We lend powered arm prostheses to adults through clinics. Each hand goes from wearer to wearer and gets hard use, so we need a right hand with a wrist that turns under power and also bends by hand.

1. We need 300 a year.
2. It plugs into our forearms: a quick-disconnect wrist coupling, 35 mm across and 11 mm long, with a coaxial connection on a 6 mm contact pin. This brings the supply and two muscle signals.
3. It runs on the forearm's 7.2 V battery, with at most 12 W in normal running and 5 A at any moment.
4. It is at most 210 mm long from the coupling's shoulder to the longest fingertip, 85 mm wide at the palm, and 800 g.
5. It pinches with 100 N at the thumb's tip, takes objects of 80 mm, and closes from wide open to a pinch within 1.2 s.
6. It keeps its grip without current. If power or controls fail, the wearer can open it with the other hand, without tools, with at most 25 N at the fingertips.
7. The wrist turns under power by at least one full turn each way, at 28 rpm unloaded and with 1.7 N m, and turns a 1 kg object in the grip. Twisting it by force must not damage it.
8. The wrist bends by at least 25 degrees forward and back. It locks straight and at both ends, and the wearer's other hand can set it.
9. With the wrist locked, it takes a static 22 kg without damage: on the fingers along the forearm, on the fingers sideways, and forward at the knuckles.
10. It works from -5 to 60 °C, among crumbs and splashes.
11. It looks and feels like a hand. A technician can change the outer skin without tools, and reach the electronics without opening the drive.

---

**What the loads ask**

x points the way the palm faces, and heights are taken from the plug's end.

- Pinch: at the closed position 100 N acts 71 mm from the finger pivot and 53 mm from the thumb pivot. The thumb's share comes through a link with arms of 15.0 and 10.2 mm. The fingers need 7.1 + 5.3 × 15.0/10.2 = 14.9 N m.
- Wrist lock: 22 kg is 216 N. At the knuckles it acts 65 mm above the wrist's bending pin, which gives 14.0 N m. Along the forearm, with the wrist bent forward and the fingers closed, it acts 94 mm from the pin, which gives 20.3 N m.
- Sideways at the index fingertip, with the hand wide open: 216 N × 168 mm = 36 N m on the wrist's main bearing.

**Two wrists in 46 mm**

1. *Turning below, bending above.* The hand's foot stands 46 mm over the coupling's shoulder. The turning unit sits directly on the plug, so it turns about the forearm's axis even when the wrist is bent. The price is that four leads cross the bending joint.

2. *A two-row cycloid set turns the wrist.* A disc with 15 and 14 lobes runs in rings of 16 and 15 pins, which gives 225:1 in 6.4 mm of height. Planetary gears would need three stages of about 6:1, each with its own carrier. The flat 48 mN m motor gives 0.048 × 225 = 10.8 N m before losses, so 16 % efficiency is enough for 1.7 N m. At 6,500 rpm the wrist turns at 28.9 rpm.

3. *A slip ring instead of a coiled lead.* A coiled lead would allow one turn each way, but needs a stop that a wearer can run into. The four-way slip ring is 4.4 mm high and needs no stop.

4. *Six sprung balls give way when the wrist is twisted.* They lie in holes of the output ring and let go at 6 × 12.5 N × 1.2/0.9 × 17.9 mm = 1.8 N m without friction. I estimate 3 N m with it, still to be tested.

5. *One four-point bearing, 30 × 42 × 7 mm, carries the hand.* Its static rating is 70 N m, against 36 N m.

6. *A tongue locks the bend.* A friction clamp at the rocker's 13 mm radius would have to hold 20.3/0.013 = 1,560 N by friction. A sliding tongue drops into one of three slots, 30 degrees apart. At its edge, 7.9 mm from the pin, it sees 2.6 kN. Bending is 2,570 × 2.9/(16.4 × 2.2²/6) = 560 MPa, which hardened 420 steel bears, yielding above 1,000 MPa. A button on each side moves the slide by 4 mm.

**A grip that holds itself**

7. *Two stiff fingers against a linked thumb.* One motor drives index and middle finger, and a link brings the thumb to meet them. Ring and little finger ride on a 2.5 mm spring wire frame. Four driven fingers would add joints and mass without adding pinch.

8. *The motor lies across the palm.* It is 16 × 36 mm and gives 21 mN m at stall. A 1:1 toothed belt takes its motion to the gear drum beside it.

9. *The train is 1,280:1.*

| Stage | Ratio |
|---|---|
| Friction rollers | 13 |
| Planetary gears | 6.6 |
| Gear pair, 52 on 12 teeth | 4.33 |
| Finger sector, 31 on 9 teeth | 3.44 |

   At stall this gives 0.021 × 1,280 = 26.9 N m before losses, so the train must be 55 % efficient. The first stage has rollers because a 10-tooth sun at 13:1 needs a ring of 120 teeth. At module 0.3 that is 36 mm across, and the drum is 22 mm.

10. *A spring locks the grip, not a worm.* A self-locking worm is less than 50 % efficient, which leaves at most 13.4 N m. Instead a coil spring lies in the drum's bore. The motor winds it smaller and it slips; load from the fingers opens it and it grips. Behind 98.5:1 it holds 15,000/98.5 = 152 N mm.

11. *A pin frees the drum.* Pushing the switch rod fully in cuts the power and tips a lever that draws the pin. The pin sits 1.6 mm deep and is drawn 1.8 mm. The drum then spins, and the fingers work against 14.9:1 instead of 1,280:1. A detent keeps the rod in, so the other hand is free to open the fingers.

12. *The last gear pair is wide.* 15 N m at the sector's 12.4 mm radius is 1,210 N on the teeth. They are 14.5 mm wide and case-hardened.

**Power, leads and skin**

13. *One motor runs at a time.* Each takes 8 W, so two would exceed 12 W. At stall the rotator draws 4.5 A at 7.2 V.

14. *Leads bow behind the bending pin.* They pass an open slot in the rocker, a window in the plate above it and a slit grommet. All seven sockets are on the board's outer side.

15. *A silicone skin with an inner lip.* Its wall is 2.2 mm. The lip drops into a groove round the plate under the hand, so the skin needs no fasteners.

**How it is made at 300 a year**

- Chassis halves, fingers, thumb, plates and gear guard: milled from 7075 aluminium. This volume does not fill a casting tool.
- Collar and bottom ring: turned and drilled.
- Cycloid disc and rings: milled from steel that is 450 HB as supplied, so no quench distorts the flanks. The hollows between the pins have radii of at least 1.39 mm, which a 2.5 mm cutter can enter.
- Gears: hobbed or cut. The sector, its pinion and the large gear pair are case-hardened.
- Rollers, their sun and their ring: bearing steel, hardened and ground.
- Drum: turned, with the spring's bore hardened and ground.
- Side covers: printed in PA12.
- Skin and fingertip pads: moulded in silicone.
- Bought: motors, bearings, belt, slip ring, switch, coupling, dowels and screws.

**Assembly and service**

1. Fill the collar from below: the tube for the leads, upper shaft bearing, stator, output ring, eccentric shaft with disc, hub with main bearing, retainer, bottom ring with slip ring, then the plug.
2. From above, drop in the limiter's balls and springs. Close them with the bending joint's base, slide and cover ring.
3. Load the gear side chassis with pinion, planets, drum, middle finger, link, thumb and release parts. Close it with the belt side and three screws.
4. Add index finger, switch rod, motor, belt, large gear and the small gear's bearing cap.
5. Screw on the plate and rocker, then fit gear guard, board, belt cover, wire frame and pads.
6. Pass the four plugs through, press in the bending pin, lay the grommet round the leads, plug in, and fit gear cover and skin.

For service the skin pulls off, and two screws free the cover over the board.

**Check against the brief**

| Need | Verdict |
|---|---|
| 300 a year | Processes suit it; not costed |
| Hard use | Not shown: the buyer must name a number of grips, and drive and skin be run for it |
| Coupling, 7.2 V | Met: standard plug, 35 mm across and 11 mm long, and four-way socket for the 6 mm pin |
| 12 W, 5 A | 12 W met at 7.2 V by running one motor at a time: 8 W and at most 0.7 W for the logic. 5 A open: 4.6 A at stall, but a full battery's 8.4 V gives 5.4 A, so the controller must limit the current |
| 210 mm, 85 mm | Met: under 192 mm with the hand wide open, and under 78 mm |
| 800 g | To be weighed: I estimate 638 to 703 g |
| 100 N pinch | To be tested: needs 55 % efficiency |
| 80 mm objects | Met: 100 mm between bare pads, about 94 mm over the skin |
| 1.2 s closing | To be tested: 41 degrees take 0.8 s at the motor's 11,000 rpm, and 0.9 s at the 44 degrees/s that I count on with the skin's drag |
| Grip without current | To be tested: the spring needs a friction of 0.07 |
| Opening by hand, 25 N | To be tested: 25 N at 76 mm leaves 1.9 N m for all drag, and the pin must come out under a full grip |
| Full turn each way | Met: endless |
| 28 rpm, 1.7 N m | To be tested: 3 % speed in hand; more than 1.5 mN m of drag at the motor calls for a faster winding |
| 1 kg object | To be tested: 0.5 N m with the wrist straight, 0.95 N m with it bent forward, and the hand's own weight besides |
| Forced twist | To be tested |
| 25 degree bend, three locks | Met: 30 degrees |
| 22 kg along the forearm | To be tested: with the wrist bent forward, 16.2 N m on closed fingers, which is 16,200/98.5 = 164 N mm at the back-lock spring. With 24 N mm of drag and 28.8 rad of wrap it needs a friction of ln(1 + 164/24)/28.8 = 0.072, so its grip and its tangs have to be tried at that load. The 12-tooth gear sees 16,200/(14.9 × 3) = 362 N, or 362/(4.5 × 0.5 × 0.245) = 660 MPa at the tooth root, which case-hardened steel bears, at over 800 MPa even in lasting use; the drum's 2 mm pin sees about 16,200/(14.9 × 10) = 109 N |
| 22 kg sideways | To be tested, with little margin |
| 22 kg at the knuckles | To be tested: lock (14.0 of 20.3 N m) and bearing (216 N × 93 mm = 20 of 70 N m) hold by calculation |
| -5 to 60 °C, crumbs, splashes | Missed for crumbs as drawn: the bending joint is open to them under the cuff. A thin silicone bellows must close the joint, outside the plate's edge, since plate and cover ring are only 0.7 mm apart at the outer locks and meet at the stops. The collar's rim is closed, as notches in it would open the lock slide to crumbs too, and the buttons have holes of their own; the bellows' room at full bend and its drag on the joint, heat, cold and splashes have to be tested |
| Skin without tools | To be tested |
| Looks and feels like a hand | To be judged by wearers |
| Electronics | Met: two cover screws, and the chassis stays closed. Without a guard of its own the outer gear pair would lie bare behind the board, so a flat 1 mm plate stays on the chassis over it, held between two pairs of standoffs. Its edge keeps 0.2 mm from the motor and still covers the large gear's rim, which runs 0.6 mm from the motor; only from the side is the rim open |

Weak spots that stay open:

- With all 22 kg sideways on the index fingertip, the section at its tie screw sees 216 × 57/30 = 410 MPa, and 7075 yields near 500. If it bends in the test, it must be thicker there. A closed hand loaded this way also makes the wrist click round, at 216 N × 43 mm = 9 N m; the buyer has to say whether it may.
- The limiter's frictionless 1.8 N m is close to the 1.7 N m it must pass; if it slips there, the springs must be stiffer.
- The rollers need a friction of 21/(3 × 145 × 0.72) = 0.067 at stall, so they depend on traction grease, whose friction at 60 °C has to be measured.
- Play in the lock lets the fingertips move by about 0.14/9.4 × 140 = 2 mm; a closer slide and slot would cut it.
- Ring and little finger carry no real load, so the buyer has to agree that the 22 kg rests on the other two.

I have yet to draw the bellows; the model below lacks it. I hold back its release until it is in.

design.py (build123d, millimetres) builds the pieces and their assembly, and ends with product, the parts list, where each made piece names the folder of its shop programs. Its other words: bodies: what moves as one, the first standing still; joins: how the copies of a body hold; joints: a tree, each at 0 in the pose drawn; stops: copies that meet at the end of a range; loops: pins that close a linkage; couples: gears, screws, belts and cables; followers: pushed along until they touch; springs: their two ends; cables: drawn only; order: each copy with the way it comes from, and how far; show: about six seconds of the product at work; stands: false if it is held, hung or bolted down; mounted: what a wall, door or bench holds; planet: wheels on a carrier; slings: cloth or cord fast to two bodies; bends: pressed aside as the other moves; part_of: the larger machine; limbs: a latch, tab or flap that bends as part of its piece; carries: the load of its use; yearly: how many are made in a year; spec: the ratings, loads, sizes and flows of such a product; drives: what moves each axis; tools: tool points with their payload; tolerances: datums, sizes and fits that matter, by piece. Part 1 of 4:

FILE: design.py
"""Myoelectric right hand with rotator and lockable flexion wrist. The palm faces +x, the thumb side is +y."""
import functools
import math
from collections import defaultdict

from build123d import *


def toward(start, length, degrees):
    return start[0] + length * math.cos(math.radians(degrees)), start[1] + length * math.sin(math.radians(degrees))


def circle_of(count, radius, first=0):
    return [toward((0, 0), radius, first + 360 * k / count) for k in range(count)]


def corners(x, y):
    return [(x, y), (-x, y), (-x, -y), (x, -y)]


O = (0, 0)
PRESS, RING_PRESS, PUSH, RUN, GLUE = 0.02, 0.06, 0.01, 0.03, 0.04  # on the diameter; RING_PRESS: the ring gear in the drum; PUSH: a shaft that slides in a ball bearing
EDGE = 0.3  # lead-in chamfer
PIN_D, EYE_D = 2, 2.1  # m6 dowels, and the hardened bores that run on them
PITCH = {1.6: 0.35, 2: 0.4, 2.5: 0.45, 3: 0.5}
CLEAR = {1.6: 1.8, 2: 2.2, 2.5: 2.7, 3: 3.2}
CAP_HEAD = {1.6: (3, 1.6, 1.5), 2: (3.8, 2, 1.5), 2.5: (4.5, 2.5, 2), 3: (5.5, 3, 2.5)}  # across, high, key
SUNK_HEAD = 2.24  # ISO 10642 head over thread diameter
BALL_D, DETENT_WIRE, DETENT_D, DETENT_L, DETENT_FREE = 2.4, 0.35, 2.3, 4.2, 5.8  # both detents

# Plug: the prosthetic trade's quick-disconnect wrist, 35 across and 11 long, with its coaxial socket
PLUG_D, PLUG_L, PLUG_BODY_D, PLUG_TEETH, PLUG_TOOTH, PLUG_FIRST_TOOTH = 35, 11, 29, 11, (4.2, 1.4), 2
PLUG_BALLS, PLUG_BALL_D, PLUG_BALL_R, PLUG_BALL_Z, PLUG_FIRST_BALL = 20, 3, 16.2, 6, 14
SOCKET_D, SOCKET_Z, SOCKET_PIN_D, SOCKET_NOSE = 13, 0.5, 6, (12, 2)  # nose: across, up to
CONTACT, CONTACTS = (0.8, 2.5), [toward(O, 4.9, way) for way in (0, 70, 160, 250)]  # the socket's pins: across, long; unevenly spaced, they enter the slip ring one way only
PLUG_SCREWS, PLUG_SEAT_Z = circle_of(6, 9.5), 7

# Rotator, by height over the plug's end
RING_D, RING_TOP, SEAM_Z = 45, 13.9, 14.2
COLLAR_D, COLLAR_TOP, COLLAR_BORE = 47, 42, 43
LABEL = (44, -17, 22, 31)  # degrees it spans, its middle, lower and upper edge
MAIN_BEARING, MAIN_Z = (30, 42, 7), 15.9  # four-point contact, full of balls
MAIN_TOP = MAIN_Z + MAIN_BEARING[2]
RETAINER_THREAD, RETAINER_BORE, SPANNER_HOLE, SPANNER_HOLES = (43, 0.5), 34.8, (1.5, 1), circle_of(4, 19.3)
SEAL, SEAL_GROOVE = (33, 1), (33.1, 14.2, 15.4)  # O-ring in the turning seam: bore, cord; its groove: floor, from, to
HUB_PILOT, HUB_FLANGE, HUB_FLOOR, HUB_TOP, SEAL_SPIGOT = 26, 33, 19.7, 23.8, 34.5
FIXED_PINS, OUTPUT_PINS, PIN_R, ECCENTRIC, LOBE_PLAY = 16, 15, 1.1, 0.65, 0.05  # hypocycloid set
PIN_CIRCLE, HOLLOW_IN = {FIXED_PINS: 13, OUTPUT_PINS: 11.7}, 0.8  # the hollows between the pins have their centres further in
DISC_Z, OUTPUT_Z, OUTPUT_SEAT, OUTPUT_RIM = (19.9, 23.9, 26.3), (24, 26.2), (40, 26.3), 38.4  # the ring's seat in the collar: across, floor; the bore of the rim that it stands on
# Torque limiter: six sprung balls in the collar lie in holes of the output ring. They let go at about 3 N m, and at 1.8 without friction; the disc's bearings bear 4.3
LIMITER_R, LIMITER_BALLS, LIMITER_FIRST, LIMITER_BALL_D, LIMITER_SEATS, LIMITER_SEAT_D, LIMITER_BORE = 17.9, 6, 30, 3, 12, 2.4, 3.1
LIMITER_SPRING = 2.9, 0.5, 5.3, 6.7  # outside, wire, fitted, free: 12.5 N
LIMITER_AT, LIMITER_Z = circle_of(LIMITER_BALLS, LIMITER_R, LIMITER_FIRST), OUTPUT_Z[1] + math.sqrt(LIMITER_BALL_D ** 2 - LIMITER_SEAT_D ** 2) / 2
SHAFT_BEARING, SHAFT_BEARING_Z, DISC_BEARING, DISC_BEARING_Z = (6, 10, 2.5), (14.7, 29.1), (10, 15, 3), (20.3, 23.3)
WEIGHT_R, WEIGHT_Z, WAVE_WASHER = 11.2, (17.6, 19.6), (6.1, 8, 0.7)  # counterweight; washer: bore, outside, fitted height
STATOR, STATOR_Z, BOSS_D = (19.4, 31, 5.6), 26.6, 12.4  # bore, outside, height; the collar's boss reaches into the rotor
ROTOR, ROTOR_Z, ROTOR_CUP = (7.5, 19, 5), 26.7, (13.2, 1.7)  # cup: bore, floor
SHAFT_BORE, TUBE_D, TUBE_BORE, TUBE_HEAD, TUBE_SLOT = 4.2, 3.8, 3, (8.6, 31.8, 32.8), (1.5, 2)  # head: across, from, to; slot: width, depth
SLIP_RING, SLIP_Z, LEAD_SLEEVE, LEAD_HOLE = (7, 12.5, 4.4), 8.9, (3.4, 4.2, 1.4), (-12.6, 0)
WEB_TOP = 33.6

# Flexion joint
FLEX_Z, FLEX_STEP, FLEX_STOP, FLEX_PIN, KNOCK_OUT_D = 47, 30, 32, (4, 32), 2.5  # the stops lie past the outer lock slots
SLIDE_Z, SLIDE_T, SLIDE_W, SLIDE_X, WINDOW_X, LOCK_TRAVEL = 37, 4, 24.4, (-17.7, 13.7), (-16.7, 10.8), 4
TONGUE_X, TONGUE_T, NOTCH_DEPTH, LOCK_DETENT_Z, SLOT_FLARE = 7.9, 2.2, 0.5, 38.6, (0.5, 30)  # flare: at the rim, degrees
SLIDE_PLAY, TONGUE_PLAY = 0.08, 0.06  # under the cover ring, and in a lock slot
ROCKER_R, ROCKER_W, ROCKER_HUB_W, ROCKER_TOP, EAR_R, EAR_OUT, WIRE_SLOT = 13, 16, 24, 6.5, 5, 17, (22.4, 4.6, 2)  # slot: long, wide, and how far over the pin it is open at the back
COVER_Z, COVER_SINK, COVER_SCREWS, ROCKER_SCREWS = (SLIDE_Z + SLIDE_T + SLIDE_PLAY, 45.8), 0.15, corners(9.5, 15.2), corners(9, 5.2)
COVER_D, COVER_PAD_X, PIN_WAY = 44.6, 13.6, (5, 44.7)  # the ring is thick between its front and back bar; the groove that the pin comes through: width, floor
BUTTON_D, BUTTON_HEAD, BUTTON_STEM, BUTTON_Y, BUTTON_Z = 7, 2.8, (3, 8.9), -10.2, 39
PLATE, PLATE_T = (36, 46), 3.5
BAR_Z = round(FLEX_Z + ROCKER_TOP * math.cos(math.radians(FLEX_STOP)) - PLATE[0] / 2 * math.sin(math.radians(FLEX_STOP)), 2)  # the cover ring's bars stop the plate's edge
CHANNEL_X, CHANNEL_H, WINDOW_Y = (-7, 5), 4.7, (-3.5, 3)  # the way of the wrist's plugs, through the plate and out of the foot
PLATE_GROOVE = 1.2, 0.8  # for the shell's lip: width and depth, and how far under the top
GROMMET_T, GROMMET_SLOT, GROMMET_SLIT = 2.5, (7.6, 2), 0.4
BATTERY_D, MUSCLES_D, PHASES_D, SENSORS_D = 1.6, 0.8, 1.7, 1.2  # leads
FOOT_Z = FLEX_Z + ROCKER_TOP + PLATE_T
FOOT_SCREWS = [(8, -14), (-10.2, -14), (8, 13.5), (-8, 13.5)]

# Grip drive. Gears: module, teeth, profile shift, thinning for backlash
SECTOR, PINION, STUB = (0.8, 31, -0.4, 0.06), (0.8, 9, 0.4, 0.04), dict(addendum=0.85, angle=25)  # the last stage has 25 degree flanks, and its pinion short tips
LARGE_GEAR, SMALL_GEAR = (0.5, 52, -0.3, 0.04), (0.5, 12, 0.3, 0.03)
SUN, PLANET, RING_GEAR = (0.3, 10, 0.35, 0.03), (0.3, 23, -0.35, 0.03), (0.3, 56, -0.35, -0.04)
FRICTION_SUN_D, ROLLER_D = 1.44, 7.92
FRICTION_RING, RING_LUG, LUG_WAYS = (17.21, 19), (2, 10.8), (60, 180, 300)  # free bore, outside; lugs: width, reach
BELT_PITCH, BELT_TEETH, PULLEY_TEETH, BELT_W, BELT_T = 2.032, 36, 16, 3.2, 0.65  # MXL belt, counts
PULLEY_D = round(PULLEY_TEETH * BELT_PITCH / math.pi - 0.51, 2)
PLANET_R, ROLLER_R = SUN[0] * (SUN[1] + PLANET[1]) / 2, (FRICTION_SUN_D + ROLLER_D) / 2

# Axes across the palm: x, and height over the foot
PINION_WAY, MOTOR_WAY = -60, 221
DRUM_WAY = PINION_WAY + 4 * 360 / LARGE_GEAR[1]
FINGER_AT, THUMB_AT = (-15, 55), (29, 49)
PINION_AT = toward(FINGER_AT, SECTOR[0] * (SECTOR[1] + PINION[1]) / 2, PINION_WAY)
DRUM_AT = toward(PINION_AT, LARGE_GEAR[0] * (LARGE_GEAR[1] + SMALL_GEAR[1]) / 2, DRUM_WAY)
MOTOR_AT = toward(DRUM_AT, (BELT_TEETH - PULLEY_TEETH) * BELT_PITCH / 2, MOTOR_WAY)
TIE_AT, TAIL_AT = toward(FINGER_AT, 15, 80), toward(THUMB_AT, 11, 213)
SECTOR_WAY, SECTOR_TEETH, SECTOR_PIN_R, SECTOR_PIN_SPREAD, SECTOR_RIM_R = PINION_WAY, (-3, 2), 6.5, 20, 9.5  # teeth: first and last, counted from the one in mesh
SECTOR_PINS = [toward(FINGER_AT, SECTOR_PIN_R, SECTOR_WAY + k * SECTOR_PIN_SPREAD) for k in (-1, 1)]
GRIP_RANGE, PINCH = (-13, 30), 28  # from 100 between the tips, past the pinch, until the shell is squeezed flat between the pads
STOP_R, STOP_WAY, STOP_PIN, STOP_SEAT_D = 10, 5, (4, 22), 4.1  # the sector meets the pin when the hand is open, the finger hub when it is shut
STOP_AT = toward(FINGER_AT, STOP_R, STOP_WAY)

# Faces along y, from the gear side to the belt side
FOOT_Y, GEAR_FACE, GEAR_CHEEK, THUMB_EAR, SPLIT, BELT_CHEEK, BELT_FACE = -18, -7.5, -1.1, (-0.6, 3.4), 9.2, 13.6, 17.6
MIDDLE_Y, INDEX_Y, ROOT_T, ROOT_R, TONGUE_W, TIE_FLOOR = (-1, 5), (16, 22), 4, 11.9, 4, 2.5  # the fingers are thinner round their pivot and in their pads
SECTOR_Y, HUB_Y, LINK_Y, THUMB_Y, THUMB_BLADE_Y = (3, 11), (11, 13.5), (7.9, 10.9), (3.5, 13.5), (7.5, 13.5)
WALL_Y, CUP_Y, PLANET_Y, DRUM_Y = (-4.2, 14.8), (-3.9, -1.2), (-1, 2), (-1, 14.7)
DRUM_WEB_Y, DOG_Y, CARRIER_Y, FRICTION_Y, ROLLER_Y = (2.4, 4.4), (4.6, 8.6), (8.7, 10.3), (10.4, 14.7), (10.45, 14.65)
LARGE_GEAR_Y, CAP_Y, BRACKET_Y, BELT_Y = (-12.2, -7.7), (-16.8, -12.9), (22.7, 26.5), 18.7
SMALL_GEAR_Y, CUP_BOSS_Y = (-12.5, -7.3), -4.1
STANDOFF, SPACER, GUARD_T = (7, 3.5, 4), (3, 4, 2.4), 1  # under the gear guard and again under the board, and over it: length, stud, depth of the thread
BOARD_T, GEAR_COVER_Y, BELT_COVER_Y, COVER_WALL = 1.6, -29, 28.4, 1.2
GUARD_Y, INPUT_PULLEY_Y = GEAR_FACE - STANDOFF[0], BELT_Y + BELT_W + 0.05
BOARD_Y = GUARD_Y - GUARD_T - STANDOFF[0]

# Chassis
FULCRUM_AT = (-21.8, 24)
CHASSIS = [(-14.5, 1.5, 1.5), (9.5, 1.5, 1.5), (31, 8, -20), (*THUMB_AT, 5.2), (16, 80, -27), (*STOP_AT, 3.6), (*toward(FINGER_AT, 10.4, 47), -3.2), (*FINGER_AT, 6.5),
           (-24.6, 30.5, -3.4), (*FULCRUM_AT, 3.2), (-24, 8.5, -8)]
FOOT_T, FOOT_X, CORE_TOP = 4.5, (-13.5, 11), 40.6
CHASSIS_SCREWS, DOWEL_AT = [(-17.5, 37.5), (3.5, 13), (3.5, 47.5)], (10.5, 18.5)  # places
CAP_R, CAP_SCREWS = 9.3, [toward(DRUM_AT, 6.8, DRUM_WAY + k * 70) for k in (-1, 0, 1)]
BRACKET_FOOT, BRACKET_FOOT_W, BRACKET_SINK, SHAFT_FLAT = (8.6, 1.55), 3.8, 1.4, 1.1  # a screw and a dowel in each foot, along and across the belt; the screws' counterbores; the flats that drive the pulleys, from the axis
BRACKET_SCREWS, BRACKET_DOWELS = ([toward(toward(DRUM_AT, k * BRACKET_FOOT[0], MOTOR_WAY), k * BRACKET_FOOT[1], MOTOR_WAY + side) for k in (-1, 1)] for side in (-90, 90))
MOTOR, MOTOR_PILOT, MOTOR_SHAFT, MOTOR_SCREW_R = (16, 36), 6, (3, 8.2), 5  # size
MOTOR_EAR, BELT_TAKE_UP = (10.8, 2.8), 0.4  # the motor plate's ears: reach, radius; how far it slides each way along the belt
MOTOR_SCREWS, EAR_SCREWS = ([toward(MOTOR_AT, r, MOTOR_WAY + k * 90) for k in (-1, 1)] for r in (MOTOR_SCREW_R, MOTOR_EAR[0]))
BOARD_SCREWS, BELT_COVER_SCREWS = [(7.5, 19), (-18, 28.5)], [(6.5, 17), (-10, 33.5)]
BUSH, CAP_BUSH, CUP_BUSH, HUB_BEARING, END_BEARING = (5, 7, 4), (4, 7, 3), (5, 7, 3), (5, 8, 2), (3, 7, 3)
PIVOT_Y, PIVOT_COLLAR, THUMB_SPIGOT_D = (-5, 20.5), (6, 1), 4
CUP_SQUARE, GEAR_SQUARE, SUN_STUB, GEAR_CLIP = 4, 4.4, (2.4, 4.5), (3.2, 7, 0.6)  # clip: groove, outside, thickness

# Drum, back-lock and safety release
DRUM_D, DRUM_BORE, GROOVE_D, GROOVE_Y, STOP_HOLES, STOP_HOLE = 22, 20, 21, (3.4, 7.4), 8, (2.1, 1.8)
LOCK_BORE, LOCK_FREE, LOCK_WIRE, LOCK_PITCH, LOCK_TURNS, TANG_WAY, TANG_BEND, TANG_L = 13, 13.8, 0.7, 0.72, 4, 75, 1.7, 1.2
LOST_MOTION = 12  # degrees between each tang and the dog on either side of it
ROD_Y, ROD_H, ROD_D, ROD_X, ROD_END, SWITCH_OFF, ROD_TRAVEL = 5, 7, 3.5, (-22.1, 11), (2.5, 3.2), 2.4, 6.1
ROD_BUTTON, ROD_DETENT_X, SWITCH_X, SWITCH, SWITCH_TOP_Y, SWITCH_STROKE = (9, 2, 4.6, 3.3), 6.5, -9.4, (7.5, 2.5, 5), 2.6, 0.8
RELEASE_D, RELEASE_TIP_X, RELEASE_HEAD_X, RELEASE_WINDOW_X, RELEASE_SPRING = 2.5, -2.4, -24.2, (-18.5, -8.2), (3.7, 0.35, 14)  # spring: outside, wire, free
RELEASE_TIP = 2, 1.7, 6  # across at its root, long, degrees of taper
LEVER_Y, LEVER_TIP_R, LEVER_WAIST = (7.55, 9.05), 1.5, (-25.7, 11.5, -4)
CLIP, CLIP_X = (1.9, 4.5, 0.5), -9.5

# Fingers and thumb: centre lines as x, height and half depth; each ends in a pad (x, height, slope)
PAD, PAD_PIN, TIP_R, TIP_X = [(-7, 4.6), (-2, 5.6), (4, 4.9), (8, 3), (9.8, 0)], -2.5, 2.5, 3
INDEX_LINE, INDEX_PAD = [(*TIE_AT, 4.8), (-13, 85, 5.2), (-9.5, 103.5, 5.2)], (10.8, 126.6, 47)
MIDDLE_LINE, MIDDLE_PAD = [(*TIE_AT, 4.8), (-15.8, 85, 5), (-10, 102, 5.2)], (13, 124.7, 42)
THUMB_LINE, THUMB_PAD = [(*THUMB_AT, 5.5), (49, 51, 5.2), (62, 59.5, 4.4)], (77.1, 72.6, 28)
FINGER_HOLES = [(0, 0.6, 4.5), (1, 0.12, 5), (1, 0.56, 5), (2, 0, 5), (2, 0.35, 4.5), (2, 0.65, 3.5)]  # span of the centre line, fraction along it, diameter
THUMB_HOLES = [(0, 0.5, 5), (0, 0.85, 5.5), (1, 0.28, 5.5), (1, 0.73, 5), (2, 0.13, 4), (2, 0.55, 3.5)]
THUMB_TAPER, FORK_X, EAR_RELIEF = (36, 58), 24.4, [(30, 20), (50, 20), (50, 70), (4, 70)]
WIRE_D, WIRE_BEND, WIRE_AT = 2.5, 3.5, [(-14, 63.7), (-14.2, 75.5)]  # its ends stand in two holes of the middle finger
RING_WIRE, RING_WIRE_Y = [(-9, 97), (2, 110), (16, 119)], (-13.5, -20.5)
LITTLE_WIRE, LITTLE_WIRE_Y, WIRE_BRIDGE = [(-9, 83), (-5, 95), (4, 105)], (-30.5, -37.5), (-10, 63.5)

# Covers and board: outlines as circles (x, height, radius) that a band is wrapped round, at stations along y
GEAR_COVER = [(GEAR_FACE - 0.2, [(*MOTOR_AT, 11), (6.5, 16, 7), (*DRUM_AT, 11.5), (*PINION_AT, 15.7), (-18, 28.5, 4.8), (-14, 14, 4.8)]),
              (-17, [(*MOTOR_AT, 11), (6.5, 16, 7), (*DRUM_AT, 11.2), (*PINION_AT, 15.7), (-18, 28.5, 4.8), (-14, 14, 4.8)]),
              (-24.5, [(4, 14.5, 4.6), (7.5, 19, 5.2), (7.2, 33.5, 6), (-0.5, 44.5, 5.3), (-16, 44.5, 5.3), (-18, 28.5, 4.8), (-14, 14, 4.6)]),
              (GEAR_COVER_Y, [(2.5, 15, 3.5), (7.3, 19, 3.2), (6.2, 33.5, 4), (-1, 43.5, 4), (-15.5, 44, 4), (-17.8, 28.5, 3.2), (-13, 15, 3.5)])]
COVER_MOUTH = -14, 5, 5, 14  # its lower side is open for the leads: from x, to x, from height, to height
BELT_COVER = [(y, [(*MOTOR_AT, motor), (*DRUM_AT, drum), (*BRACKET_SCREWS[0], end), (*BRACKET_DOWELS[0], end), (*DRUM_AT, drum)])
              for y, motor, drum, end in ((BELT_FACE, 8, 8.2, 4.6), (23.5, 7.4, 7.8, 4.6), (BELT_COVER_Y, 3, 6.8, 4.3))]
BOARD = [(-14.7, 13.5, 2), (3.5, 14.5, 3), (7.5, 19, 3.5), (7.2, 33, 4), (-0.5, 44.5, 3.5), (-16, 44.5, 3.5), (-18, 28.5, 3)]
SOCKETS = {"battery": (-9.1, 32), "grip phases": (-9, 16.4), "muscles": (1.6, 15), "switch": (1.9, 41.5), "rotator phases": (3.2, 32),
           "grip sensors": (-14.3, 43.8), "rotator sensors": (-5.3, 43.8)}  # on its outer side, open downward
POWER_SOCKETS = "battery", "grip phases", "rotator phases"

# Shell. Palm rows: z, x of back and palm, y of both edges, y of the palm's crest, x of both edges, droop of the little finger's side, fullness of back and palm
WALL, LIP_ROW = 2.2, 3  # the lip that anchors it stands inside, over this row
CUFF_NOTCH, LIP_ARCH = (9.5, 58.5, -23.5, 3), (7, 11)  # the back of the cuff is notched for the unlock button: width, top, from x, draft; the lip arches over the notch: rise, reach
WEB_FILL = [(2, -5), (0, -5), (0, -4)]  # the lining dips under each web between the fingers, in y and z
PALM = [
    (37, -31.5, 27, -30, 27.5, 2, -2, -1.5, 0, 2.1, 2.1),
    (39, -31.5, 26.5, -30, 27.5, 2, -2, -1.5, 0, 2.1, 2.1),
    (47, -31.5, 26, -30, 27.5, 2, -2, -1.5, 0, 2.1, 2.1),
    (54, -30.5, 24.5, -28.5, 28, -1, -2, -2, 0, 2.1, 2.1),
    (59, -31, 23.5, -30.5, 27.5, -3, -4.5, -5, 0, 2.2, 2.1),
    (69, -32, 23.5, -33.5, 29, -2, -6.5, -9.5, 0, 2.1, 2.3),
    (80, -31, 27, -36, 33.5, 4, -9.5, -7.5, 0, 2.2, 2.5),
    (91, -30.5, 33, -38.5, 35.5, 11, -13.5, -4.5, 0, 2, 2.1),
    (104, -30.5, 19.5, -41.5, 35, 11, -16.5, -7.5, 0, 1.9, 2.2),
    (118, -29.5, 0, -40.5, 32, 11, -15.5, -11.5, 4, 2.2, 3.1),
    (128, -26.5, -3.5, -41, 32, 11, -12, -10.5, 9, 2.5, 3),
]
# Digit rows: x, y, z, half width, half depth, depth of the crease there; the last row is the tip
LITTLE = [(-10, -34, 123.5, 8, 8.5, 0), (-11.5, -34, 131.5, 8, 9, 0), (-9.5, -34, 138.5, 7.5, 7.5, 0.5), (-7.5, -34, 145, 7.5, 7.5, 0), (-5.5, -34, 152, 7, 6.5, 0.9),
          (0, -34, 156.5, 7, 6, 0), (6.5, -34, 163.5, 6, 5, 0), (5.5, -34, 168.5, 3, 3, 0), (4, -34, 170)]
RING = [(-12.5, -17, 132, 8.5, 9, 0), (-10.5, -17, 143, 8, 9.5, 0), (-8.5, -17, 154, 8, 9, 1.1), (-2, -17, 160.5, 8, 8.5, 0), (3.5, -17, 168, 7.5, 7, 0.9),
        (12.5, -17, 173, 8, 6.5, 0), (19.5, -17, 179, 6.5, 6, 0), (19.5, -17, 184, 3, 3, 0), (18.5, -17, 185.5)]
MIDDLE = [(-18, 0.5, 140, 8, 8.5, 0), (-14, 1, 149.5, 8, 9.5, 0), (-10, 1, 160, 8.5, 9.5, 1.1), (-3, 1, 168.5, 8, 8.5, 0), (5.5, 1, 175, 8, 8, 0.9),
          (14, 1, 181.5, 8.5, 8, 0), (19.5, 1, 187.5, 7, 7, 0), (20.5, 1, 193, 3.5, 4, 0), (20, 1, 194.5)]
INDEX = [(-14, 20, 137.5, 9.5, 8.5, 0), (-10.5, 20, 148.5, 8.5, 9, 0), (-9.5, 20, 161.5, 8.5, 9, 1.1), (-2, 20, 170, 8, 8.5, 0), (4, 20, 178, 8, 8, 0.9),
         (11, 20, 184, 8.5, 8.5, 0), (16.5, 20, 191, 7, 7, 0), (17, 20, 195.5, 3.5, 3.5, 0), (17.5, 20, 197.5)]
THUMB = [(35, 10.5, 105, 16, 11, 0), (43.5, 10.5, 106, 12.5, 12, 0), (51, 10.5, 108.5, 10.5, 10.5, 0.6), (58.5, 10.5, 113.5, 9.5, 8.5, 0), (67, 10.5, 119, 9, 9, 0.4),
         (74, 10.5, 127.5, 9, 9.5, 0), (81.5, 10.5, 132.5, 8, 7, 0), (89.5, 10.5, 134, 4.5, 4.5, 0), (93, 10.5, 134)]
# Mounds: middle, reach and the shift of the skin there
MOUNDS = [
    ((26, 2, 38), 11, (0, 0, 5)),  # the cuff's edge rises on the palm side
    ((22, -13, 40), 9, (6, -4, 2.5)),  # and flares over the lock button, so that it passes outside its head
    ((-24, -21, 59), 8, (-1, -1, 0)),  # wrist bone
    ((8, -26, 80), 12, (1, -1, 0)),  # heel of the hand
    ((32, 21, 90), 9, (7.5, 1.5, 0)),  # ball of the thumb
    ((30, 3, 88), 8, (-2.5, 0, 0)),  # dimple under the thumb
    ((0, -10, 118), 12, (3.5, 0, 0)),  # pad under the fingers
    ((-3, -35, 113), 7, (1.5, -1, 0)),  # pad under the little finger
    ((-8, -26, 127), 5, (0, 0, -2)),  # webs of the ring finger
    ((-6, -8, 135), 5, (0, 0, 2)),
    *(((x, y, 118), 7, (-1.5, 0, 0)) for x, y in ((-30, 20), (-30, 1), (-27, -17))),  # knuckles
]


# Sketches and features that several pieces share

def disc(at, d):
    return Face(Wire.make_circle(d / 2, Plane((*at, 0))))


def polygon(points):
    return Face(Wire.make_polygon([(*p, 0) for p in points]))


def band(circles):
    """The lines and arcs of a band wrapped anticlockwise round circles (x, y, r); r < 0 is a hollow, r = 0 a corner."""
    pairs = list(zip(circles, circles[1:] + circles[:1]))
    ways = [math.degrees(math.atan2(b[1] - a[1], b[0] - a[0]) - math.acos((a[2] - b[2]) / math.dist(a[:2], b[:2]))) for a, b in pairs]
    edges = []
    for k, (a, b) in enumerate(pairs):
        sweep = (ways[k] - ways[k - 1]) % 360 - 360 * (a[2] < 0)
        if a[2]:
            edges.append(Edge.make_three_point_arc(*(toward(a, a[2], ways[k - 1] + sweep * f) for f in (0, 0.5, 1))))
        edges.append(Edge.make_line(toward(a, a[2], ways[k]), toward(b, b[2], ways[k])))
    return edges


def wrapped(circles):
    return Face(Wire(band(list(circles))))


def oblong(x0, x1, y0, y1, r=0):
    return wrapped([(x0 + r, y0 + r, r), (x1 - r, y0 + r, r), (x1 - r, y1 - r, r), (x0 + r, y1 - r, r)])


def slot(a, b, width):
    return wrapped([(*a, width / 2), (*b, width / 2)])


def limb(line, radius=9):
    """The circles that round both edges of a lever along a centre line (x, y, half depth), from its second station round its tip and back."""
    ways = [math.degrees(math.atan2(b[1] - a[1], b[0] - a[0])) for a, b in zip(line, line[1:])]
    sides = []
    for hand in (-1, 1):
        edge = [Vector(toward(p, p[2] / math.cos(math.radians(b - a) / 2), (a + b) / 2 + 90 * hand)) for p, a, b in zip(line, ways[:1] + ways, ways + ways[-1:])][::-hand]
        for a, b, c in zip(edge, edge[1:], edge[2:]):
            into, out = (b - a).normalized(), (c - b).normalized()
            middle = b + (out - into).normalized() * (radius / math.cos(math.radians(into.get_angle(out)) / 2))
            sides.append((middle.X, middle.Y, math.copysign(radius, into.cross(out).Z)))
        sides += line[-1:] * (hand < 0)
    return sides


def profile(points):
    """Half the section of a turned piece, as (radius, z); a third number chamfers that corner."""
    outline = []
    for before, here, after in zip(points[-1:] + points[:-1], points, points[1:] + points[:1]):
        outline += [tuple(h + (o - h) * here[2] / math.dist(here[:2], other[:2]) for h, o in zip(here[:2], other)) for other in (before, after)] if len(here) > 2 else [here]
    return Plane.XZ * polygon(outline)


def sleeve(bore, outside, length, edge=0.0):
    return profile([(r, z, edge) if edge else (r, z) for r, z in ((bore / 2, 0), (outside / 2, 0), (outside / 2, length), (bore / 2, length))])


def layer(faces, z0, z1, mode=Mode.ADD):
    """Extrudes sketches from z0 to z1."""
    extrude([Pos(0, 0, z0) * f for f in (faces if isinstance(faces, list) else [faces])], z1 - z0, dir=(0, 0, 1), mode=mode)


def across(faces, y0, y1, mode=Mode.ADD):
    """Extrudes sketches, drawn as x and height, from y0 to y1."""
    extrude([Pos(0, y0, 0) * (Plane.XZ * f) for f in (faces if isinstance(faces, list) else [faces])], y1 - y0, dir=(0, 1, 0), mode=mode)


def holes(mouths, way, d, depth, point=0, tap=False, sink=0.0, counterbore=None, lead=False):
    """Holes from their mouths along way: with a drill point of so many degrees, tapped blind over a deeper core hole, countersunk to a diameter, or counterbored (d, depth); lead chamfers the mouth."""
    top, edge = counterbore[1] if counterbore else 0, EDGE * lead
    wall = [(counterbore[0] / 2, 0), (counterbore[0] / 2, top)] if counterbore else []
    wall += [(sink / 2, top), (d / 2, top + (sink - d) / 2)] if sink else [(d / 2, top)]
    wall += [(d / 2, depth)] + ([((d - PITCH[d]) / 2, depth), ((d - PITCH[d]) / 2, depth + 2 * PITCH[d])] if tap else [])
    wall[:1] = [(wall[0][0] + edge, 0), (wall[0][0], edge)][:1 + lead]
    tip = wall[-1][1] + (wall[-1][0] / math.tan(math.radians((point or 140) / 2)) if point or tap else 0)
    tool = Solid.revolve(profile([(0, 0), *wall, (0, tip)]), 360, Axis.Z)
    add([Plane(m, z_dir=way).location * tool for m in mouths], mode=Mode.SUBTRACT)


UP, DOWN, TO_BELT, TO_GEAR, FORWARD, BACK = (0, 0, 1), (0, 0, -1), (0, 1, 0), (0, -1, 0), (1, 0, 0), (-1, 0, 0)
CUT = Mode.SUBTRACT


def at_z(points, z):
    return [(p[0], p[1], z) for p in points]


def at_y(points, y):
    return [(p[0], y, p[1]) for p in points]


def seat_of(bearing):
    """Diameter and depth of a bore that grips a bearing's outer ring."""
    return bearing[1] - PRESS / 2, bearing[2]


def tip_radius(gear, addendum=1.0):
    return gear[0] * (gear[1] / 2 + addendum + gear[2])


def flanks(gear, addendum=1.0, dedendum=1.25, angle=20):
    """Points up one side and down the other of each involute tooth; the first tooth points along +x."""
    module, teeth, shift, thinning = gear
    angle, pitch = math.radians(angle), module * teeth / 2
    base, root, tip = pitch * math.cos(angle), pitch + module * (shift - dedendum), pitch + module * (shift + addendum)
    roll = lambda r: math.tan(a := math.acos(min(base / r, 1))) - a
    half = (module * (math.pi / 2 + 2 * shift * math.tan(angle)) - thinning) / (2 * pitch) + roll(pitch)
    side = [(r, math.degrees(half - roll(r))) for r in (root + (tip - root) * k / 5 for k in range(6))]
    return [[toward(O, r, 360 * k / teeth + way * a) for r, a in side[::-way]] for k in range(teeth) for way in (-1, 1)]


def toothed(gear, **form):
    sides = flanks(gear, **form)
    return Face(Wire([e for a, b in zip(sides, sides[1:] + sides[:1]) for e in (Edge.make_spline(a), Edge.make_line(a[-1], b[0]))]))


def pin_ring(pins):
    """The bore of a cycloid ring: round pins joined by round hollows."""
    radius = PIN_CIRCLE[pins]
    centres, hollows = circle_of(pins, radius), circle_of(pins, radius - HOLLOW_IN, 180 / pins)
    hollow = math.dist(centres[0], hollows[0]) - PIN_R
    meet = lambda p, h: Vector(p) + (Vector(h) - Vector(p)) * (PIN_R / (PIN_R + hollow))
    edges = []
    for k, (p, h) in enumerate(zip(centres, hollows)):
        edges.append(Edge.make_three_point_arc(meet(p, hollows[k - 1]), Vector(p) * (1 - PIN_R / radius), meet(p, h)))
        edges.append(Edge.make_three_point_arc(meet(p, h), Vector(h) * (1 + hollow / (radius - HOLLOW_IN)), meet(centres[(k + 1) % pins], h)))
    return Face(Wire(edges))


def lobes(pins):
    """The cycloid row that runs in a ring of so many pins, with a valley toward +x."""
    def point(t):
        centre = Vector(toward(O, PIN_CIRCLE[pins], t)) - Vector(toward(O, ECCENTRIC, pins * t))
        normal = Vector(toward(O, PIN_CIRCLE[pins], t)) - Vector(toward(O, ECCENTRIC * pins, pins * t))
        return centre - normal.normalized() * (PIN_R + LOBE_PLAY)
    half = [0, 0.01, 0.02, 0.035, 0.05, 0.07, 0.1, 0.14, 0.2, 0.3, 0.4]
    steps = [*half, 0.5, *(1 - f for f in half[::-1])]
    return Face(Wire([Edge.make_spline([point(360 * (k + f) / (pins - 1)) for f in steps]) for k in range(pins - 1)]))


# Rotator

def make_bottom_ring():
    r, pilot, flange, slip, (floor, low, high) = RING_D / 2, PLUG_BODY_D / 2, SEAL_SPIGOT / 2, (SLIP_RING[1] + GLUE) / 2, SEAL_GROOVE
    seat = SLIP_Z + SLIP_RING[2]
    with BuildPart() as ring:
        revolve(profile([(slip, PLUG_L + 0.6, EDGE), (pilot, PLUG_L + 0.6), (pilot, PLUG_L), (r, PLUG_L, 0.5), (r, PLUG_L + 1.2), (r - 0.6, PLUG_L + 2), (r - 0.6, RING_TOP), (flange, RING_TOP),
                         (flange, low), (floor / 2, low), (floor / 2, high), (flange, high), (flange, MAIN_Z, 0.2), (HUB_PILOT / 2, MAIN_Z, EDGE), (HUB_PILOT / 2, RING_TOP),
                         (slip - 1, RING_TOP), (slip - 1, seat), (slip, seat)]), Axis.Z)
        holes(at_z(PLUG_SCREWS, RING_TOP), DOWN, CLEAR[2.5], RING_TOP - PLUG_L)
    return ring.part


def make_fixed_ring():
    """The rotator's hub: it carries the main bearing, and its bore is the fixed ring of the cycloid set."""
    seat, pilot, bottom = MAIN_BEARING[0] / 2, (HUB_PILOT - RUN) / 2, RING_TOP + 0.2
    small, lip, room, floor = seat_of(SHAFT_BEARING)[0] / 2, SHAFT_BEARING[1] / 2 - 0.6, WEIGHT_R + 0.3, SHAFT_BEARING_Z[0] + SHAFT_BEARING[2]
    with BuildPart() as hub:
        revolve(profile([(lip, bottom), (pilot, bottom, EDGE), (pilot, MAIN_Z + 0.2), (seat, MAIN_Z + 0.2, EDGE), (seat, MAIN_TOP), (HUB_FLANGE / 2, MAIN_TOP), (HUB_FLANGE / 2, HUB_TOP, EDGE),
                         (room, HUB_TOP), (room, floor), (small, floor, EDGE), (small, SHAFT_BEARING_Z[0]), (lip, SHAFT_BEARING_Z[0])]), Axis.Z)
        layer(pin_ring(FIXED_PINS), HUB_FLOOR, HUB_TOP, CUT)
        holes(at_z(PLUG_SCREWS, bottom), UP, 2.5, floor - bottom)
    return hub.part


def make_output_ring():
    """Its rim stands on the main bearing's outer ring, and only the limiter's balls keep it from turning in the collar."""
    r, inside = (OUTPUT_SEAT[0] - RUN) / 2, OUTPUT_RIM / 2
    with BuildPart() as ring:
        revolve(profile([(0, OUTPUT_Z[0]), (inside, OUTPUT_Z[0]), (inside, MAIN_TOP), (r, MAIN_TOP), (r, OUTPUT_Z[1], EDGE), (0, OUTPUT_Z[1])]), Axis.Z)
        layer(pin_ring(OUTPUT_PINS), *OUTPUT_Z, CUT)
        holes(at_z(circle_of(LIMITER_SEATS, LIMITER_R), OUTPUT_Z[1]), DOWN, LIMITER_SEAT_D, OUTPUT_Z[1] - OUTPUT_Z[0])
    return ring.part


def make_limiter_spring():
    outside, wire, fitted, _ = LIMITER_SPRING
    return ring_of(outside - 2 * wire, outside, fitted)


def make_cycloid_disc():
    """Each row of lobes has a bearing of its own under it. The upper row lies within the lower one's valleys, so that both are cut in one clamping."""
    with BuildPart() as wheel:
        layer(lobes(FIXED_PINS), *DISC_Z[:2])
        layer(lobes(OUTPUT_PINS), *DISC_Z[1:])
        holes([(0, 0, DISC_Z[2])], DOWN, DISC_BEARING[1] - 1.2, DISC_Z[2] - DISC_Z[0], counterbore=(seat_of(DISC_BEARING)[0], DISC_Z[2] - DISC_BEARING_Z[0]), lead=True)
    return wheel.part


def make_eccentric_shaft():
    """Its journals slide in their bearings, against a wave washer; half a disc balances the cycloid disc."""
    journal, bore, (low, high), width = (SHAFT_BEARING[0] - PUSH) / 2, SHAFT_BORE / 2, SHAFT_BEARING_Z, SHAFT_BEARING[2]
    step, seat, cam, top = SHAFT_BEARING[0] / 2 + 0.6, (ROTOR[0] - GLUE) / 2, DISC_BEARING[0] / 2, high + width - 0.2
    with BuildPart() as shaft:
        revolve(profile([(bore, low), (journal, low, EDGE), (journal, low + width), (step, low + width), (step, WEIGHT_Z[0]), (seat, WEIGHT_Z[0]), (seat, high - WAVE_WASHER[2], EDGE),
                         (journal, high - WAVE_WASHER[2]), (journal, top, EDGE), (bore, top)]), Axis.Z)
        layer([disc(O, 2 * WEIGHT_R) & oblong(-WEIGHT_R - 1, 0, -WEIGHT_R - 1, WEIGHT_R + 1), disc((ECCENTRIC, 0), 2 * cam + 1.2)], *WEIGHT_Z)
        revolve(Pos(ECCENTRIC, 0) * profile([(0, WEIGHT_Z[1]), (cam + 0.6, WEIGHT_Z[1]), (cam + 0.6, DISC_BEARING_Z[0]), (cam, DISC_BEARING_Z[0]), (cam, ROTOR_Z, EDGE), (0, ROTOR_Z)]), Axis((ECCENTRIC, 0, 0), UP))
        layer(disc(O, SHAFT_BORE), low, high, CUT)
    return shaft.part


def make_wire_tube():
    """Its head is pressed against a shoulder in the collar, and the slot in its end takes the slip ring's rotor along."""
    (head, low, high), bore, end = TUBE_HEAD, TUBE_BORE / 2, SLIP_Z + SLIP_RING[2] - TUBE_SLOT[1]
    with BuildPart() as tube:
        revolve(profile([(bore, end), (TUBE_D / 2, end, 0.2), (TUBE_D / 2, low), ((head + PRESS) / 2, low), ((head + PRESS) / 2, high, 0.2), (bore, high, EDGE)]), Axis.Z)
        layer(polygon(corners(TUBE_D, TUBE_SLOT[0] / 2)), end, end + TUBE_SLOT[1], CUT)
    return tube.part


def make_retainer():
    r, bore = RETAINER_THREAD[0] / 2, RETAINER_BORE / 2
    with BuildPart() as ring:
        revolve(profile([(bore, SEAM_Z, EDGE), (r, SEAM_Z), (r, MAIN_Z, 0.2), (bore, MAIN_Z)]), Axis.Z)
        holes(at_z(SPANNER_HOLES, SEAM_Z), UP, *SPANNER_HOLE)
    return ring.part


def make_collar():
    r, bore, thread, seat, stator = COLLAR_D / 2, COLLAR_BORE / 2, RETAINER_THREAD[0] / 2, MAIN_BEARING[1] / 2, (STATOR[1] + GLUE) / 2
    web, small, lip = STATOR_Z + STATOR[2], seat_of(SHAFT_BEARING)[0] / 2, SHAFT_BEARING_Z[1] + SHAFT_BEARING[2]
    head, ring, roof = TUBE_HEAD[0] / 2, OUTPUT_SEAT[0] / 2, OUTPUT_SEAT[1]
    with BuildPart() as collar:
        revolve(profile([(thread, SEAM_Z), (r, SEAM_Z, 0.5), (r, COLLAR_TOP, 0.5), (bore, COLLAR_TOP, EDGE), (bore, WEB_TOP), (head - 1, WEB_TOP), (head - 1, TUBE_HEAD[2]), (head, TUBE_HEAD[2]), (head, lip),
                         (small, lip), (small, SHAFT_BEARING_Z[1], EDGE), (BOSS_D / 2, SHAFT_BEARING_Z[1]), (BOSS_D / 2, web), (stator, web), (stator, roof, EDGE), (ring, roof), (ring, MAIN_TOP, 0.2),
                         (seat, MAIN_TOP), (seat, MAIN_Z + 1.1, EDGE), (thread + 0.1, MAIN_Z + 1.1), (thread + 0.1, MAIN_Z), (thread, MAIN_Z)]), Axis.Z)
        extrude(Plane.YZ * disc((BUTTON_Y, BUTTON_Z), BUTTON_STEM[0] + 0.4), r, both=True, mode=CUT)
        holes(at_z(COVER_SCREWS, WEB_TOP), DOWN, 3, WEB_TOP - roof)
        holes(at_z(LIMITER_AT, WEB_TOP), DOWN, LIMITER_BORE, WEB_TOP - roof)
        holes(at_z([LEAD_HOLE], WEB_TOP), DOWN, LEAD_SLEEVE[1], WEB_TOP - web)
    return collar.part


# Flexion joint

def make_flexion_base():
    r, channel, top = (COLLAR_BORE - 0.05) / 2, SLIDE_W / 2 + 0.1, COVER_Z[0]
    opening = math.sqrt(ROCKER_R ** 2 - (FLEX_Z - SLIDE_Z) ** 2) + 0.3
    with BuildPart() as base:
        layer(disc(O, 2 * r), WEB_TOP, top)
        layer(oblong(-r, r, -channel, channel), SLIDE_Z, top, CUT)
        for way in (1, -1):
            across(wrapped([(-EAR_R, top, 0), (EAR_R, top, 0), (0, FLEX_Z, EAR_R)]), *sorted((way * channel, way * EAR_OUT)))
        layer(oblong(-opening, opening, -ROCKER_W / 2 - 2, ROCKER_W / 2 + 2, 1.7), WEB_TOP, SLIDE_Z, CUT)
        layer(slot(LEAD_HOLE, O, LEAD_SLEEVE[0] + 0.2), WEB_TOP, SLIDE_Z, CUT)
        holes([(0, EAR_OUT, FLEX_Z)], TO_GEAR, FLEX_PIN[0] - PRESS, EAR_OUT + FLEX_PIN[1] / 2, point=118, lead=True)
        holes([(0, EAR_OUT, FLEX_Z)], TO_GEAR, KNOCK_OUT_D, 2 * EAR_OUT)
        holes(at_z(COVER_SCREWS, top), DOWN, CLEAR[3], top - WEB_TOP)
        holes([(0, r, LOCK_DETENT_Z)], TO_GEAR, 3, 4.4)
        holes([(0, r, LOCK_DETENT_Z)], TO_GEAR, 3 - PITCH[3], r - channel)
    return base.part


def make_lock_slide(stock=0.0):
    """The shuttle: its tongue lies in a slot of the rocker when the button on the palm side is pushed in. stock: on both faces, until they are ground."""
    (back, front), w, window, low, top = SLIDE_X, SLIDE_W / 2, ROCKER_W / 2 + 0.2, SLIDE_Z - stock, SLIDE_Z + SLIDE_T + stock
    with BuildPart() as slide:
        side = [(back - 1.5, 5), (back, window), (back, w - 0.5), (back + 0.5, w), (front - 0.5, w), (front, w - 0.5), (front, window), (front + 2.3, 4)]
        layer(polygon([*((x, -y) for x, y in side), *side[::-1]]), low, top)
        layer(oblong(WINDOW_X[0], TONGUE_X, -window, window, 1.1), low, top, CUT)
        layer(slot((TONGUE_X - 1.1, -window), (TONGUE_X - 1.1, window), 2.2), low, top, CUT)  # runs the tongue's edge out past the rocker
        layer(oblong(0, WINDOW_X[1], -window, window, 1.1), low, SLIDE_Z + SLIDE_T - TONGUE_T, CUT)
        layer([disc((x, w + 1.25 - NOTCH_DEPTH), 2.5) for x in (0, -LOCK_TRAVEL)], low, top, CUT)
        holes([(front, BUTTON_Y, BUTTON_Z)], BACK, 2, 4.5, tap=True)
        holes([(back, BUTTON_Y, BUTTON_Z)], FORWARD, 2, 4.5, tap=True)
    return slide.part


def make_lock_button():
    r, (stem, length) = BUTTON_D / 2, BUTTON_STEM
    with BuildPart() as button:
        with BuildSketch(Plane.XZ):
            with BuildLine():
                Polyline((0, length + BUTTON_HEAD), (0, -3.8), (0.75, -3.8), (1, -3.55), (1, -1.1), (0.75, -1.1), (0.75, 0), (stem / 2, 0), (stem / 2, length), (r, length), (r, length + 0.8))
                RadiusArc((r, length + 0.8), (0, length + BUTTON_HEAD), -(r ** 2 + (BUTTON_HEAD - 0.8) ** 2) / (2 * (BUTTON_HEAD - 0.8)))
            make_face()
        revolve(axis=Axis.Z)
    return button.part


def make_cover_ring():
    """Its thick sides hold the slide down when the fingers are pushed back; its front and back bar are the flexion stops."""
    r, rim, (low, top) = COLLAR_BORE / 2 - 0.1, COVER_D / 2, COVER_Z
    with BuildPart() as cover:
        revolve(profile([(0, low), (r, low, EDGE), (r, COLLAR_TOP + 0.2), (rim, COLLAR_TOP + 0.2), (rim, top), (0, top)]), Axis.Z)
        fillet(cover.edges().sort_by(Axis.Z)[-1], 0.8)
        layer([oblong(COVER_PAD_X, rim + 1, -rim, rim), oblong(-rim - 1, -COVER_PAD_X, -rim, rim)], BAR_Z, top, CUT)
        layer(polygon(corners(PIN_WAY[0] / 2, rim + 1)), PIN_WAY[1], top, CUT)
        layer(oblong(-ROCKER_R - 0.8, ROCKER_R + 0.8, -ROCKER_W / 2 - 1, ROCKER_W / 2 + 1, 2.1), low, top, CUT)
        layer(oblong(-EAR_R - 0.6, EAR_R + 0.6, -EAR_OUT - 1.5, EAR_OUT + 1.5, 2.1), low, top, CUT)
        holes(at_z(COVER_SCREWS, top), DOWN, CLEAR[3], top - low, sink=3 * SUNK_HEAD + 2 * COVER_SINK)
    return cover.part


def lock_slot():
    """The slot that the tongue fits, with a flared mouth that finds it from 3 degrees off."""
    middle, half, (flare, slope) = SLIDE_Z + SLIDE_T - TONGUE_T / 2 - FLEX_Z, (TONGUE_T + TONGUE_PLAY) / 2, SLOT_FLARE
    sides = []
    for way in (-1, 1):
        z = middle + way * (half + flare)
        rim = math.sqrt(ROCKER_R ** 2 - z ** 2), z
        sides.append([(TONGUE_X - 0.1, middle + way * half), toward(rim, -flare / math.sin(math.radians(slope)), way * slope), rim, (ROCKER_R + 1, z)])
    return polygon(sides[0] + sides[1][::-1]) + disc((TONGUE_X - 0.1, middle), 2 * half)

def make_rocker():
    """Half a cylinder about the flexion pin, with a lock slot for each of the three positions. Its wire slot is open at the back, where the leads bow out."""
    with BuildPart() as rocker:
        for radius, w in ((ROCKER_R, ROCKER_W), (EAR_R, ROCKER_HUB_W)):
            with BuildSketch(Plane.XZ):
                with BuildLine():
                    Polyline((radius, 0), (radius, ROCKER_TOP), (-radius, ROCKER_TOP), (-radius, 0))
                    ThreePointArc((-radius, 0), (0, -radius), (radius, 0))
                make_face()
            extrude(amount=w / 2, both=True)
        across([Rot(0, 0, k * FLEX_STEP) * lock_slot() for k in (-1, 0, 1)], -ROCKER_W / 2, ROCKER_W / 2, CUT)
        layer(oblong(-WIRE_SLOT[0] / 2, WIRE_SLOT[0] / 2, -WIRE_SLOT[1] / 2, WIRE_SLOT[1] / 2, 2.1), -ROCKER_R, ROCKER_TOP, CUT)
        extrude(Plane.YZ * oblong(-WIRE_SLOT[1] / 2, WIRE_SLOT[1] / 2, -ROCKER_R - 3, WIRE_SLOT[2], 2), ROCKER_R + 1, dir=BACK, mode=CUT)
        holes([(0, ROCKER_HUB_W / 2, 0)], TO_GEAR, FLEX_PIN[0] + RUN, ROCKER_HUB_W, lead=True)
        holes(at_z(ROCKER_SCREWS, ROCKER_TOP), DOWN, 2.5, 5.3, tap=True)
    return rocker.part


def make_grommet():
    """It is opened at its slit, laid round the leads and pushed into the mouth of the foot's channel, on a dab of silicone."""
    (x0, x1), (long, wide), middle = CHANNEL_X, GROMMET_SLOT, sum(CHANNEL_X) / 2
    with BuildPart() as grommet:
        layer(oblong(x0, x1, 0, CHANNEL_H), 0, GROMMET_T)
        layer([slot(*((middle + k * (long - wide) / 2, CHANNEL_H / 2) for k in (-1, 1)), wide), oblong(middle - GROMMET_SLIT / 2, middle + GROMMET_SLIT / 2, 0, CHANNEL_H / 2)], 0, GROMMET_T, CUT)
    return grommet.part


def plate_outline(inset=0.0):
    spread = (PLATE[1] - PLATE[0]) / 2
    return slot((0, -spread), (0, spread), PLATE[0] - 2 * inset)


def make_upper_plate():
    """Its front and back edge meet the cover ring two degrees past the outer lock slots, and the groove in its rim anchors the shell."""
    with BuildPart() as plate:
        layer(plate_outline(), -PLATE_T, 0)
        layer(plate_outline() - plate_outline(PLATE_GROOVE[0]), -sum(PLATE_GROOVE), -PLATE_GROOVE[1], CUT)
        layer(oblong(*CHANNEL_X, *WINDOW_Y, 2.1), -PLATE_T, 0, CUT)
        holes(at_z(ROCKER_SCREWS, 0), DOWN, CLEAR[2.5], PLATE_T, sink=2.5 * SUNK_HEAD)
        holes(at_z(FOOT_SCREWS, -PLATE_T), UP, CLEAR[2.5], PLATE_T, sink=2.5 * SUNK_HEAD)
    return plate.part


# Chassis

SECTOR_POCKET = [(-30, 75, 0), (-30, CORE_TOP, 0), (-15.4, CORE_TOP - 3, -3), (*PINION_AT, 5.3), (*CHASSIS_SCREWS[2], -3.3)]


def grip_pocket():
    """The room between the cheeks, for the sector, its pinion, the link and the thumb."""
    return wrapped([*SECTOR_POCKET, (*DRUM_AT, -12.7), (22, 36.5, 2.2), (45, 30, 0), (45, 75, 0)])


def drum_room():
    """The drum's bore leaves room for its swelling over the pressed rings, and opens into the pinion's pocket."""
    return [disc(DRUM_AT, DRUM_D + RUN + RING_PRESS), disc(toward(PINION_AT, 5.2, DRUM_WAY), 6)]


def motor_room(play=0.1):
    return slot(*(toward(MOTOR_AT, k * BELT_TAKE_UP, MOTOR_WAY) for k in (-1, 1)), MOTOR[0] + play)


def motor_plate_outline(travel=0.0, play=0.0):
    """Drawn with x along the belt; with travel and play, the recess that it slides in."""
    reach, ear, r = MOTOR_EAR[0], MOTOR_EAR[1] + play, MOTOR[0] / 2 + play
    side = [(travel, -reach, ear), (travel, 0, r), (travel, reach, ear)]
    return wrapped(side + [(-x, -y, r) for x, y, r in side] if travel else [*side, side[1]])


def motor_recess():
    return Pos(*MOTOR_AT) * Rot(0, 0, MOTOR_WAY) * motor_plate_outline(BELT_TAKE_UP, 0.15)


def make_motor_plate():
    """It lies flush in the belt side chassis, and its slots let the motor slide to tension the belt."""
    top = BELT_FACE - WALL_Y[1]
    with BuildPart() as plate:
        layer(motor_plate_outline(), 0, top)
        layer([slot((-BELT_TAKE_UP, k * MOTOR_EAR[0]), (BELT_TAKE_UP, k * MOTOR_EAR[0]), CLEAR[2]) for k in (-1, 1)], 0, top, CUT)
        holes([(0, 0, 0)], UP, MOTOR_PILOT + RUN, top, lead=True)
        holes([(0, k * MOTOR_SCREW_R, top) for k in (-1, 1)], DOWN, CLEAR[1.6], top, counterbore=(3.2, 1.6))
    return plate.part


def make_gear_chassis():
    with BuildPart() as half:
        across(wrapped(CHASSIS), GEAR_FACE, SPLIT)
        across(grip_pocket(), THUMB_EAR[1], SPLIT, CUT)
        across(wrapped([*SECTOR_POCKET, (20, 75, 0)]), GEAR_CHEEK, SPLIT, CUT)
        across(polygon(EAR_RELIEF), GEAR_FACE, THUMB_EAR[0], CUT)
        layer(wrapped([(FOOT_X[0] + 3, FOOT_Y + 3, 3), (FOOT_X[1] - 3, FOOT_Y + 3, 3), (FOOT_X[1], GEAR_FACE, 0), (FOOT_X[0], GEAR_FACE, 0)]), 0, FOOT_T)
        across(drum_room(), GEAR_CHEEK, SPLIT, CUT)
        across(disc(DRUM_AT, 2 * PLANET_R + 8), WALL_Y[0], SPLIT, CUT)
        across(disc(DRUM_AT, 2 * CAP_R + 0.05), GEAR_FACE, GEAR_FACE + 0.4, CUT)
        holes(at_y([DRUM_AT], WALL_Y[0]), TO_GEAR, seat_of(CUP_BUSH)[0], WALL_Y[0] - GEAR_FACE, lead=True)
        across(motor_room(), GEAR_FACE, SPLIT, CUT)
        holes(at_y([FINGER_AT, PINION_AT], GEAR_CHEEK), TO_GEAR, BUSH[0] + 1, GEAR_CHEEK - GEAR_FACE, counterbore=seat_of(BUSH), lead=True)
        holes(at_y([STOP_AT], GEAR_CHEEK), TO_GEAR, STOP_PIN[0] - PRESS, 4, point=140, lead=True)
        holes(at_y([THUMB_AT], THUMB_EAR[1]), TO_GEAR, THUMB_SPIGOT_D - PRESS, THUMB_EAR[1] - THUMB_EAR[0], lead=True)
        across(wrapped([(-30, 10, 0), (FULCRUM_AT[0] + 3.9, 11.6, 1.6), (FULCRUM_AT[0] - 0.8, DRUM_AT[1] + 3, 1.6), (-30, DRUM_AT[1] + 3, 0)]), LEVER_Y[0] - 0.15, SPLIT, CUT)
        across(oblong(*RELEASE_WINDOW_X, DRUM_AT[1] - 2.5, DRUM_AT[1] + 2.5, 1.1), ROD_Y - 2.6, SPLIT, CUT)
        across(slot((SWITCH_X - SWITCH[0] / 2, ROD_H), (SWITCH_X + SWITCH[0] / 2, ROD_H), SWITCH[1] + 0.1), GEAR_FACE, SWITCH_TOP_Y, CUT)
        layer(oblong(*CHANNEL_X, FOOT_Y - 3, WINDOW_Y[1], 2.1), 0, CHANNEL_H, CUT)
        holes(at_y(CHASSIS_SCREWS, GEAR_FACE), TO_BELT, CLEAR[2.5], SPLIT - GEAR_FACE, counterbore=(4.8, 2.7))
        holes(at_y([DOWEL_AT], SPLIT), TO_GEAR, PIN_D, 6.4, point=140, lead=True)
        holes(at_y([FULCRUM_AT], LEVER_Y[0] - 0.15), TO_GEAR, PIN_D, 6.4 - (SPLIT - LEVER_Y[0] + 0.15), point=140, lead=True)
        holes(at_y(CAP_SCREWS, GEAR_FACE), TO_BELT, 2, WALL_Y[0] - GEAR_FACE)
        holes(at_y(BOARD_SCREWS, GEAR_FACE), TO_BELT, 2, 4.5, tap=True)
        holes(at_z(FOOT_SCREWS[:2], 0), UP, 2.5, FOOT_T)
        holes([(-30, ROD_Y, ROD_H)], FORWARD, ROD_D + 0.1, 50)
        holes([(-30, ROD_Y, DRUM_AT[1])], FORWARD, RELEASE_D + 0.1, 30)
        holes([(SWITCH_X, SWITCH_TOP_Y, ROD_H)], TO_BELT, 2.1, ROD_Y - SWITCH_TOP_Y)
        holes([(ROD_DETENT_X, GEAR_FACE, ROD_H)], TO_BELT, 3, 5.6)
        holes([(ROD_DETENT_X, GEAR_FACE, ROD_H)], TO_BELT, 3 - PITCH[3], ROD_Y - GEAR_FACE)
    return half.part


def make_belt_chassis():
    """Its bushes are as long as its cheek is thick, and are pressed in down to the anvil."""
    wall = BELT_FACE - WALL_Y[1]
    with BuildPart() as half:
        across(wrapped(CHASSIS), SPLIT, BELT_FACE)
        across(grip_pocket(), SPLIT, BELT_CHEEK, CUT)
        across([*drum_room(), motor_room()], SPLIT, WALL_Y[1], CUT)
        across(motor_recess(), WALL_Y[1], BELT_FACE, CUT)
        across([disc(DRUM_AT, 4), *(disc(p, 2.5) for p in CHASSIS_SCREWS), *(disc(p, PIN_D + RUN) for p in BRACKET_DOWELS)], SPLIT, BELT_FACE, CUT)
        for places, d in (([FINGER_AT, PINION_AT], BUSH[1]), ([THUMB_AT], BUSH[0]), ([STOP_AT], STOP_PIN[0] + RUN)):
            holes(at_y(places, BELT_CHEEK), TO_BELT, d, BELT_FACE - BELT_CHEEK, lead=True)
        holes(at_y([DOWEL_AT, FULCRUM_AT], SPLIT), TO_BELT, PIN_D + RUN, 5, point=140, lead=True)
        holes(at_y(BRACKET_SCREWS, BELT_FACE), TO_GEAR, 2, wall)
        holes(at_y(BELT_COVER_SCREWS, BELT_FACE), TO_GEAR, 2, 4.2, tap=True)
        holes(at_y(EAR_SCREWS, WALL_Y[1]), TO_GEAR, 2, WALL_Y[1] - SPLIT)
        holes(at_z(FOOT_SCREWS[2:], 0), UP, 2.5, 5.3, tap=True)
    return half.part


def make_bearing_cap():
    """It reaches round the small gear and carries the outer end of its shaft."""
    seat = GEAR_FACE + 0.4
    with BuildPart() as cap:
        across(disc(DRUM_AT, 2 * CAP_R), GEAR_FACE - 2.2, seat)
        across(disc(DRUM_AT, 9.6), CAP_Y[0], seat)
        across([disc(DRUM_AT, 7.9), disc(PINION_AT, 2 * tip_radius(LARGE_GEAR) + 1), slot(DRUM_AT, PINION_AT, 7.9)], CAP_Y[1], seat, CUT)
        holes(at_y([DRUM_AT], CAP_Y[1]), TO_GEAR, 5.6, CAP_Y[1] - CAP_Y[0], counterbore=seat_of(CAP_BUSH))
        holes(at_y(CAP_SCREWS, seat), TO_GEAR, CLEAR[2], 2.6)
    return cap.part
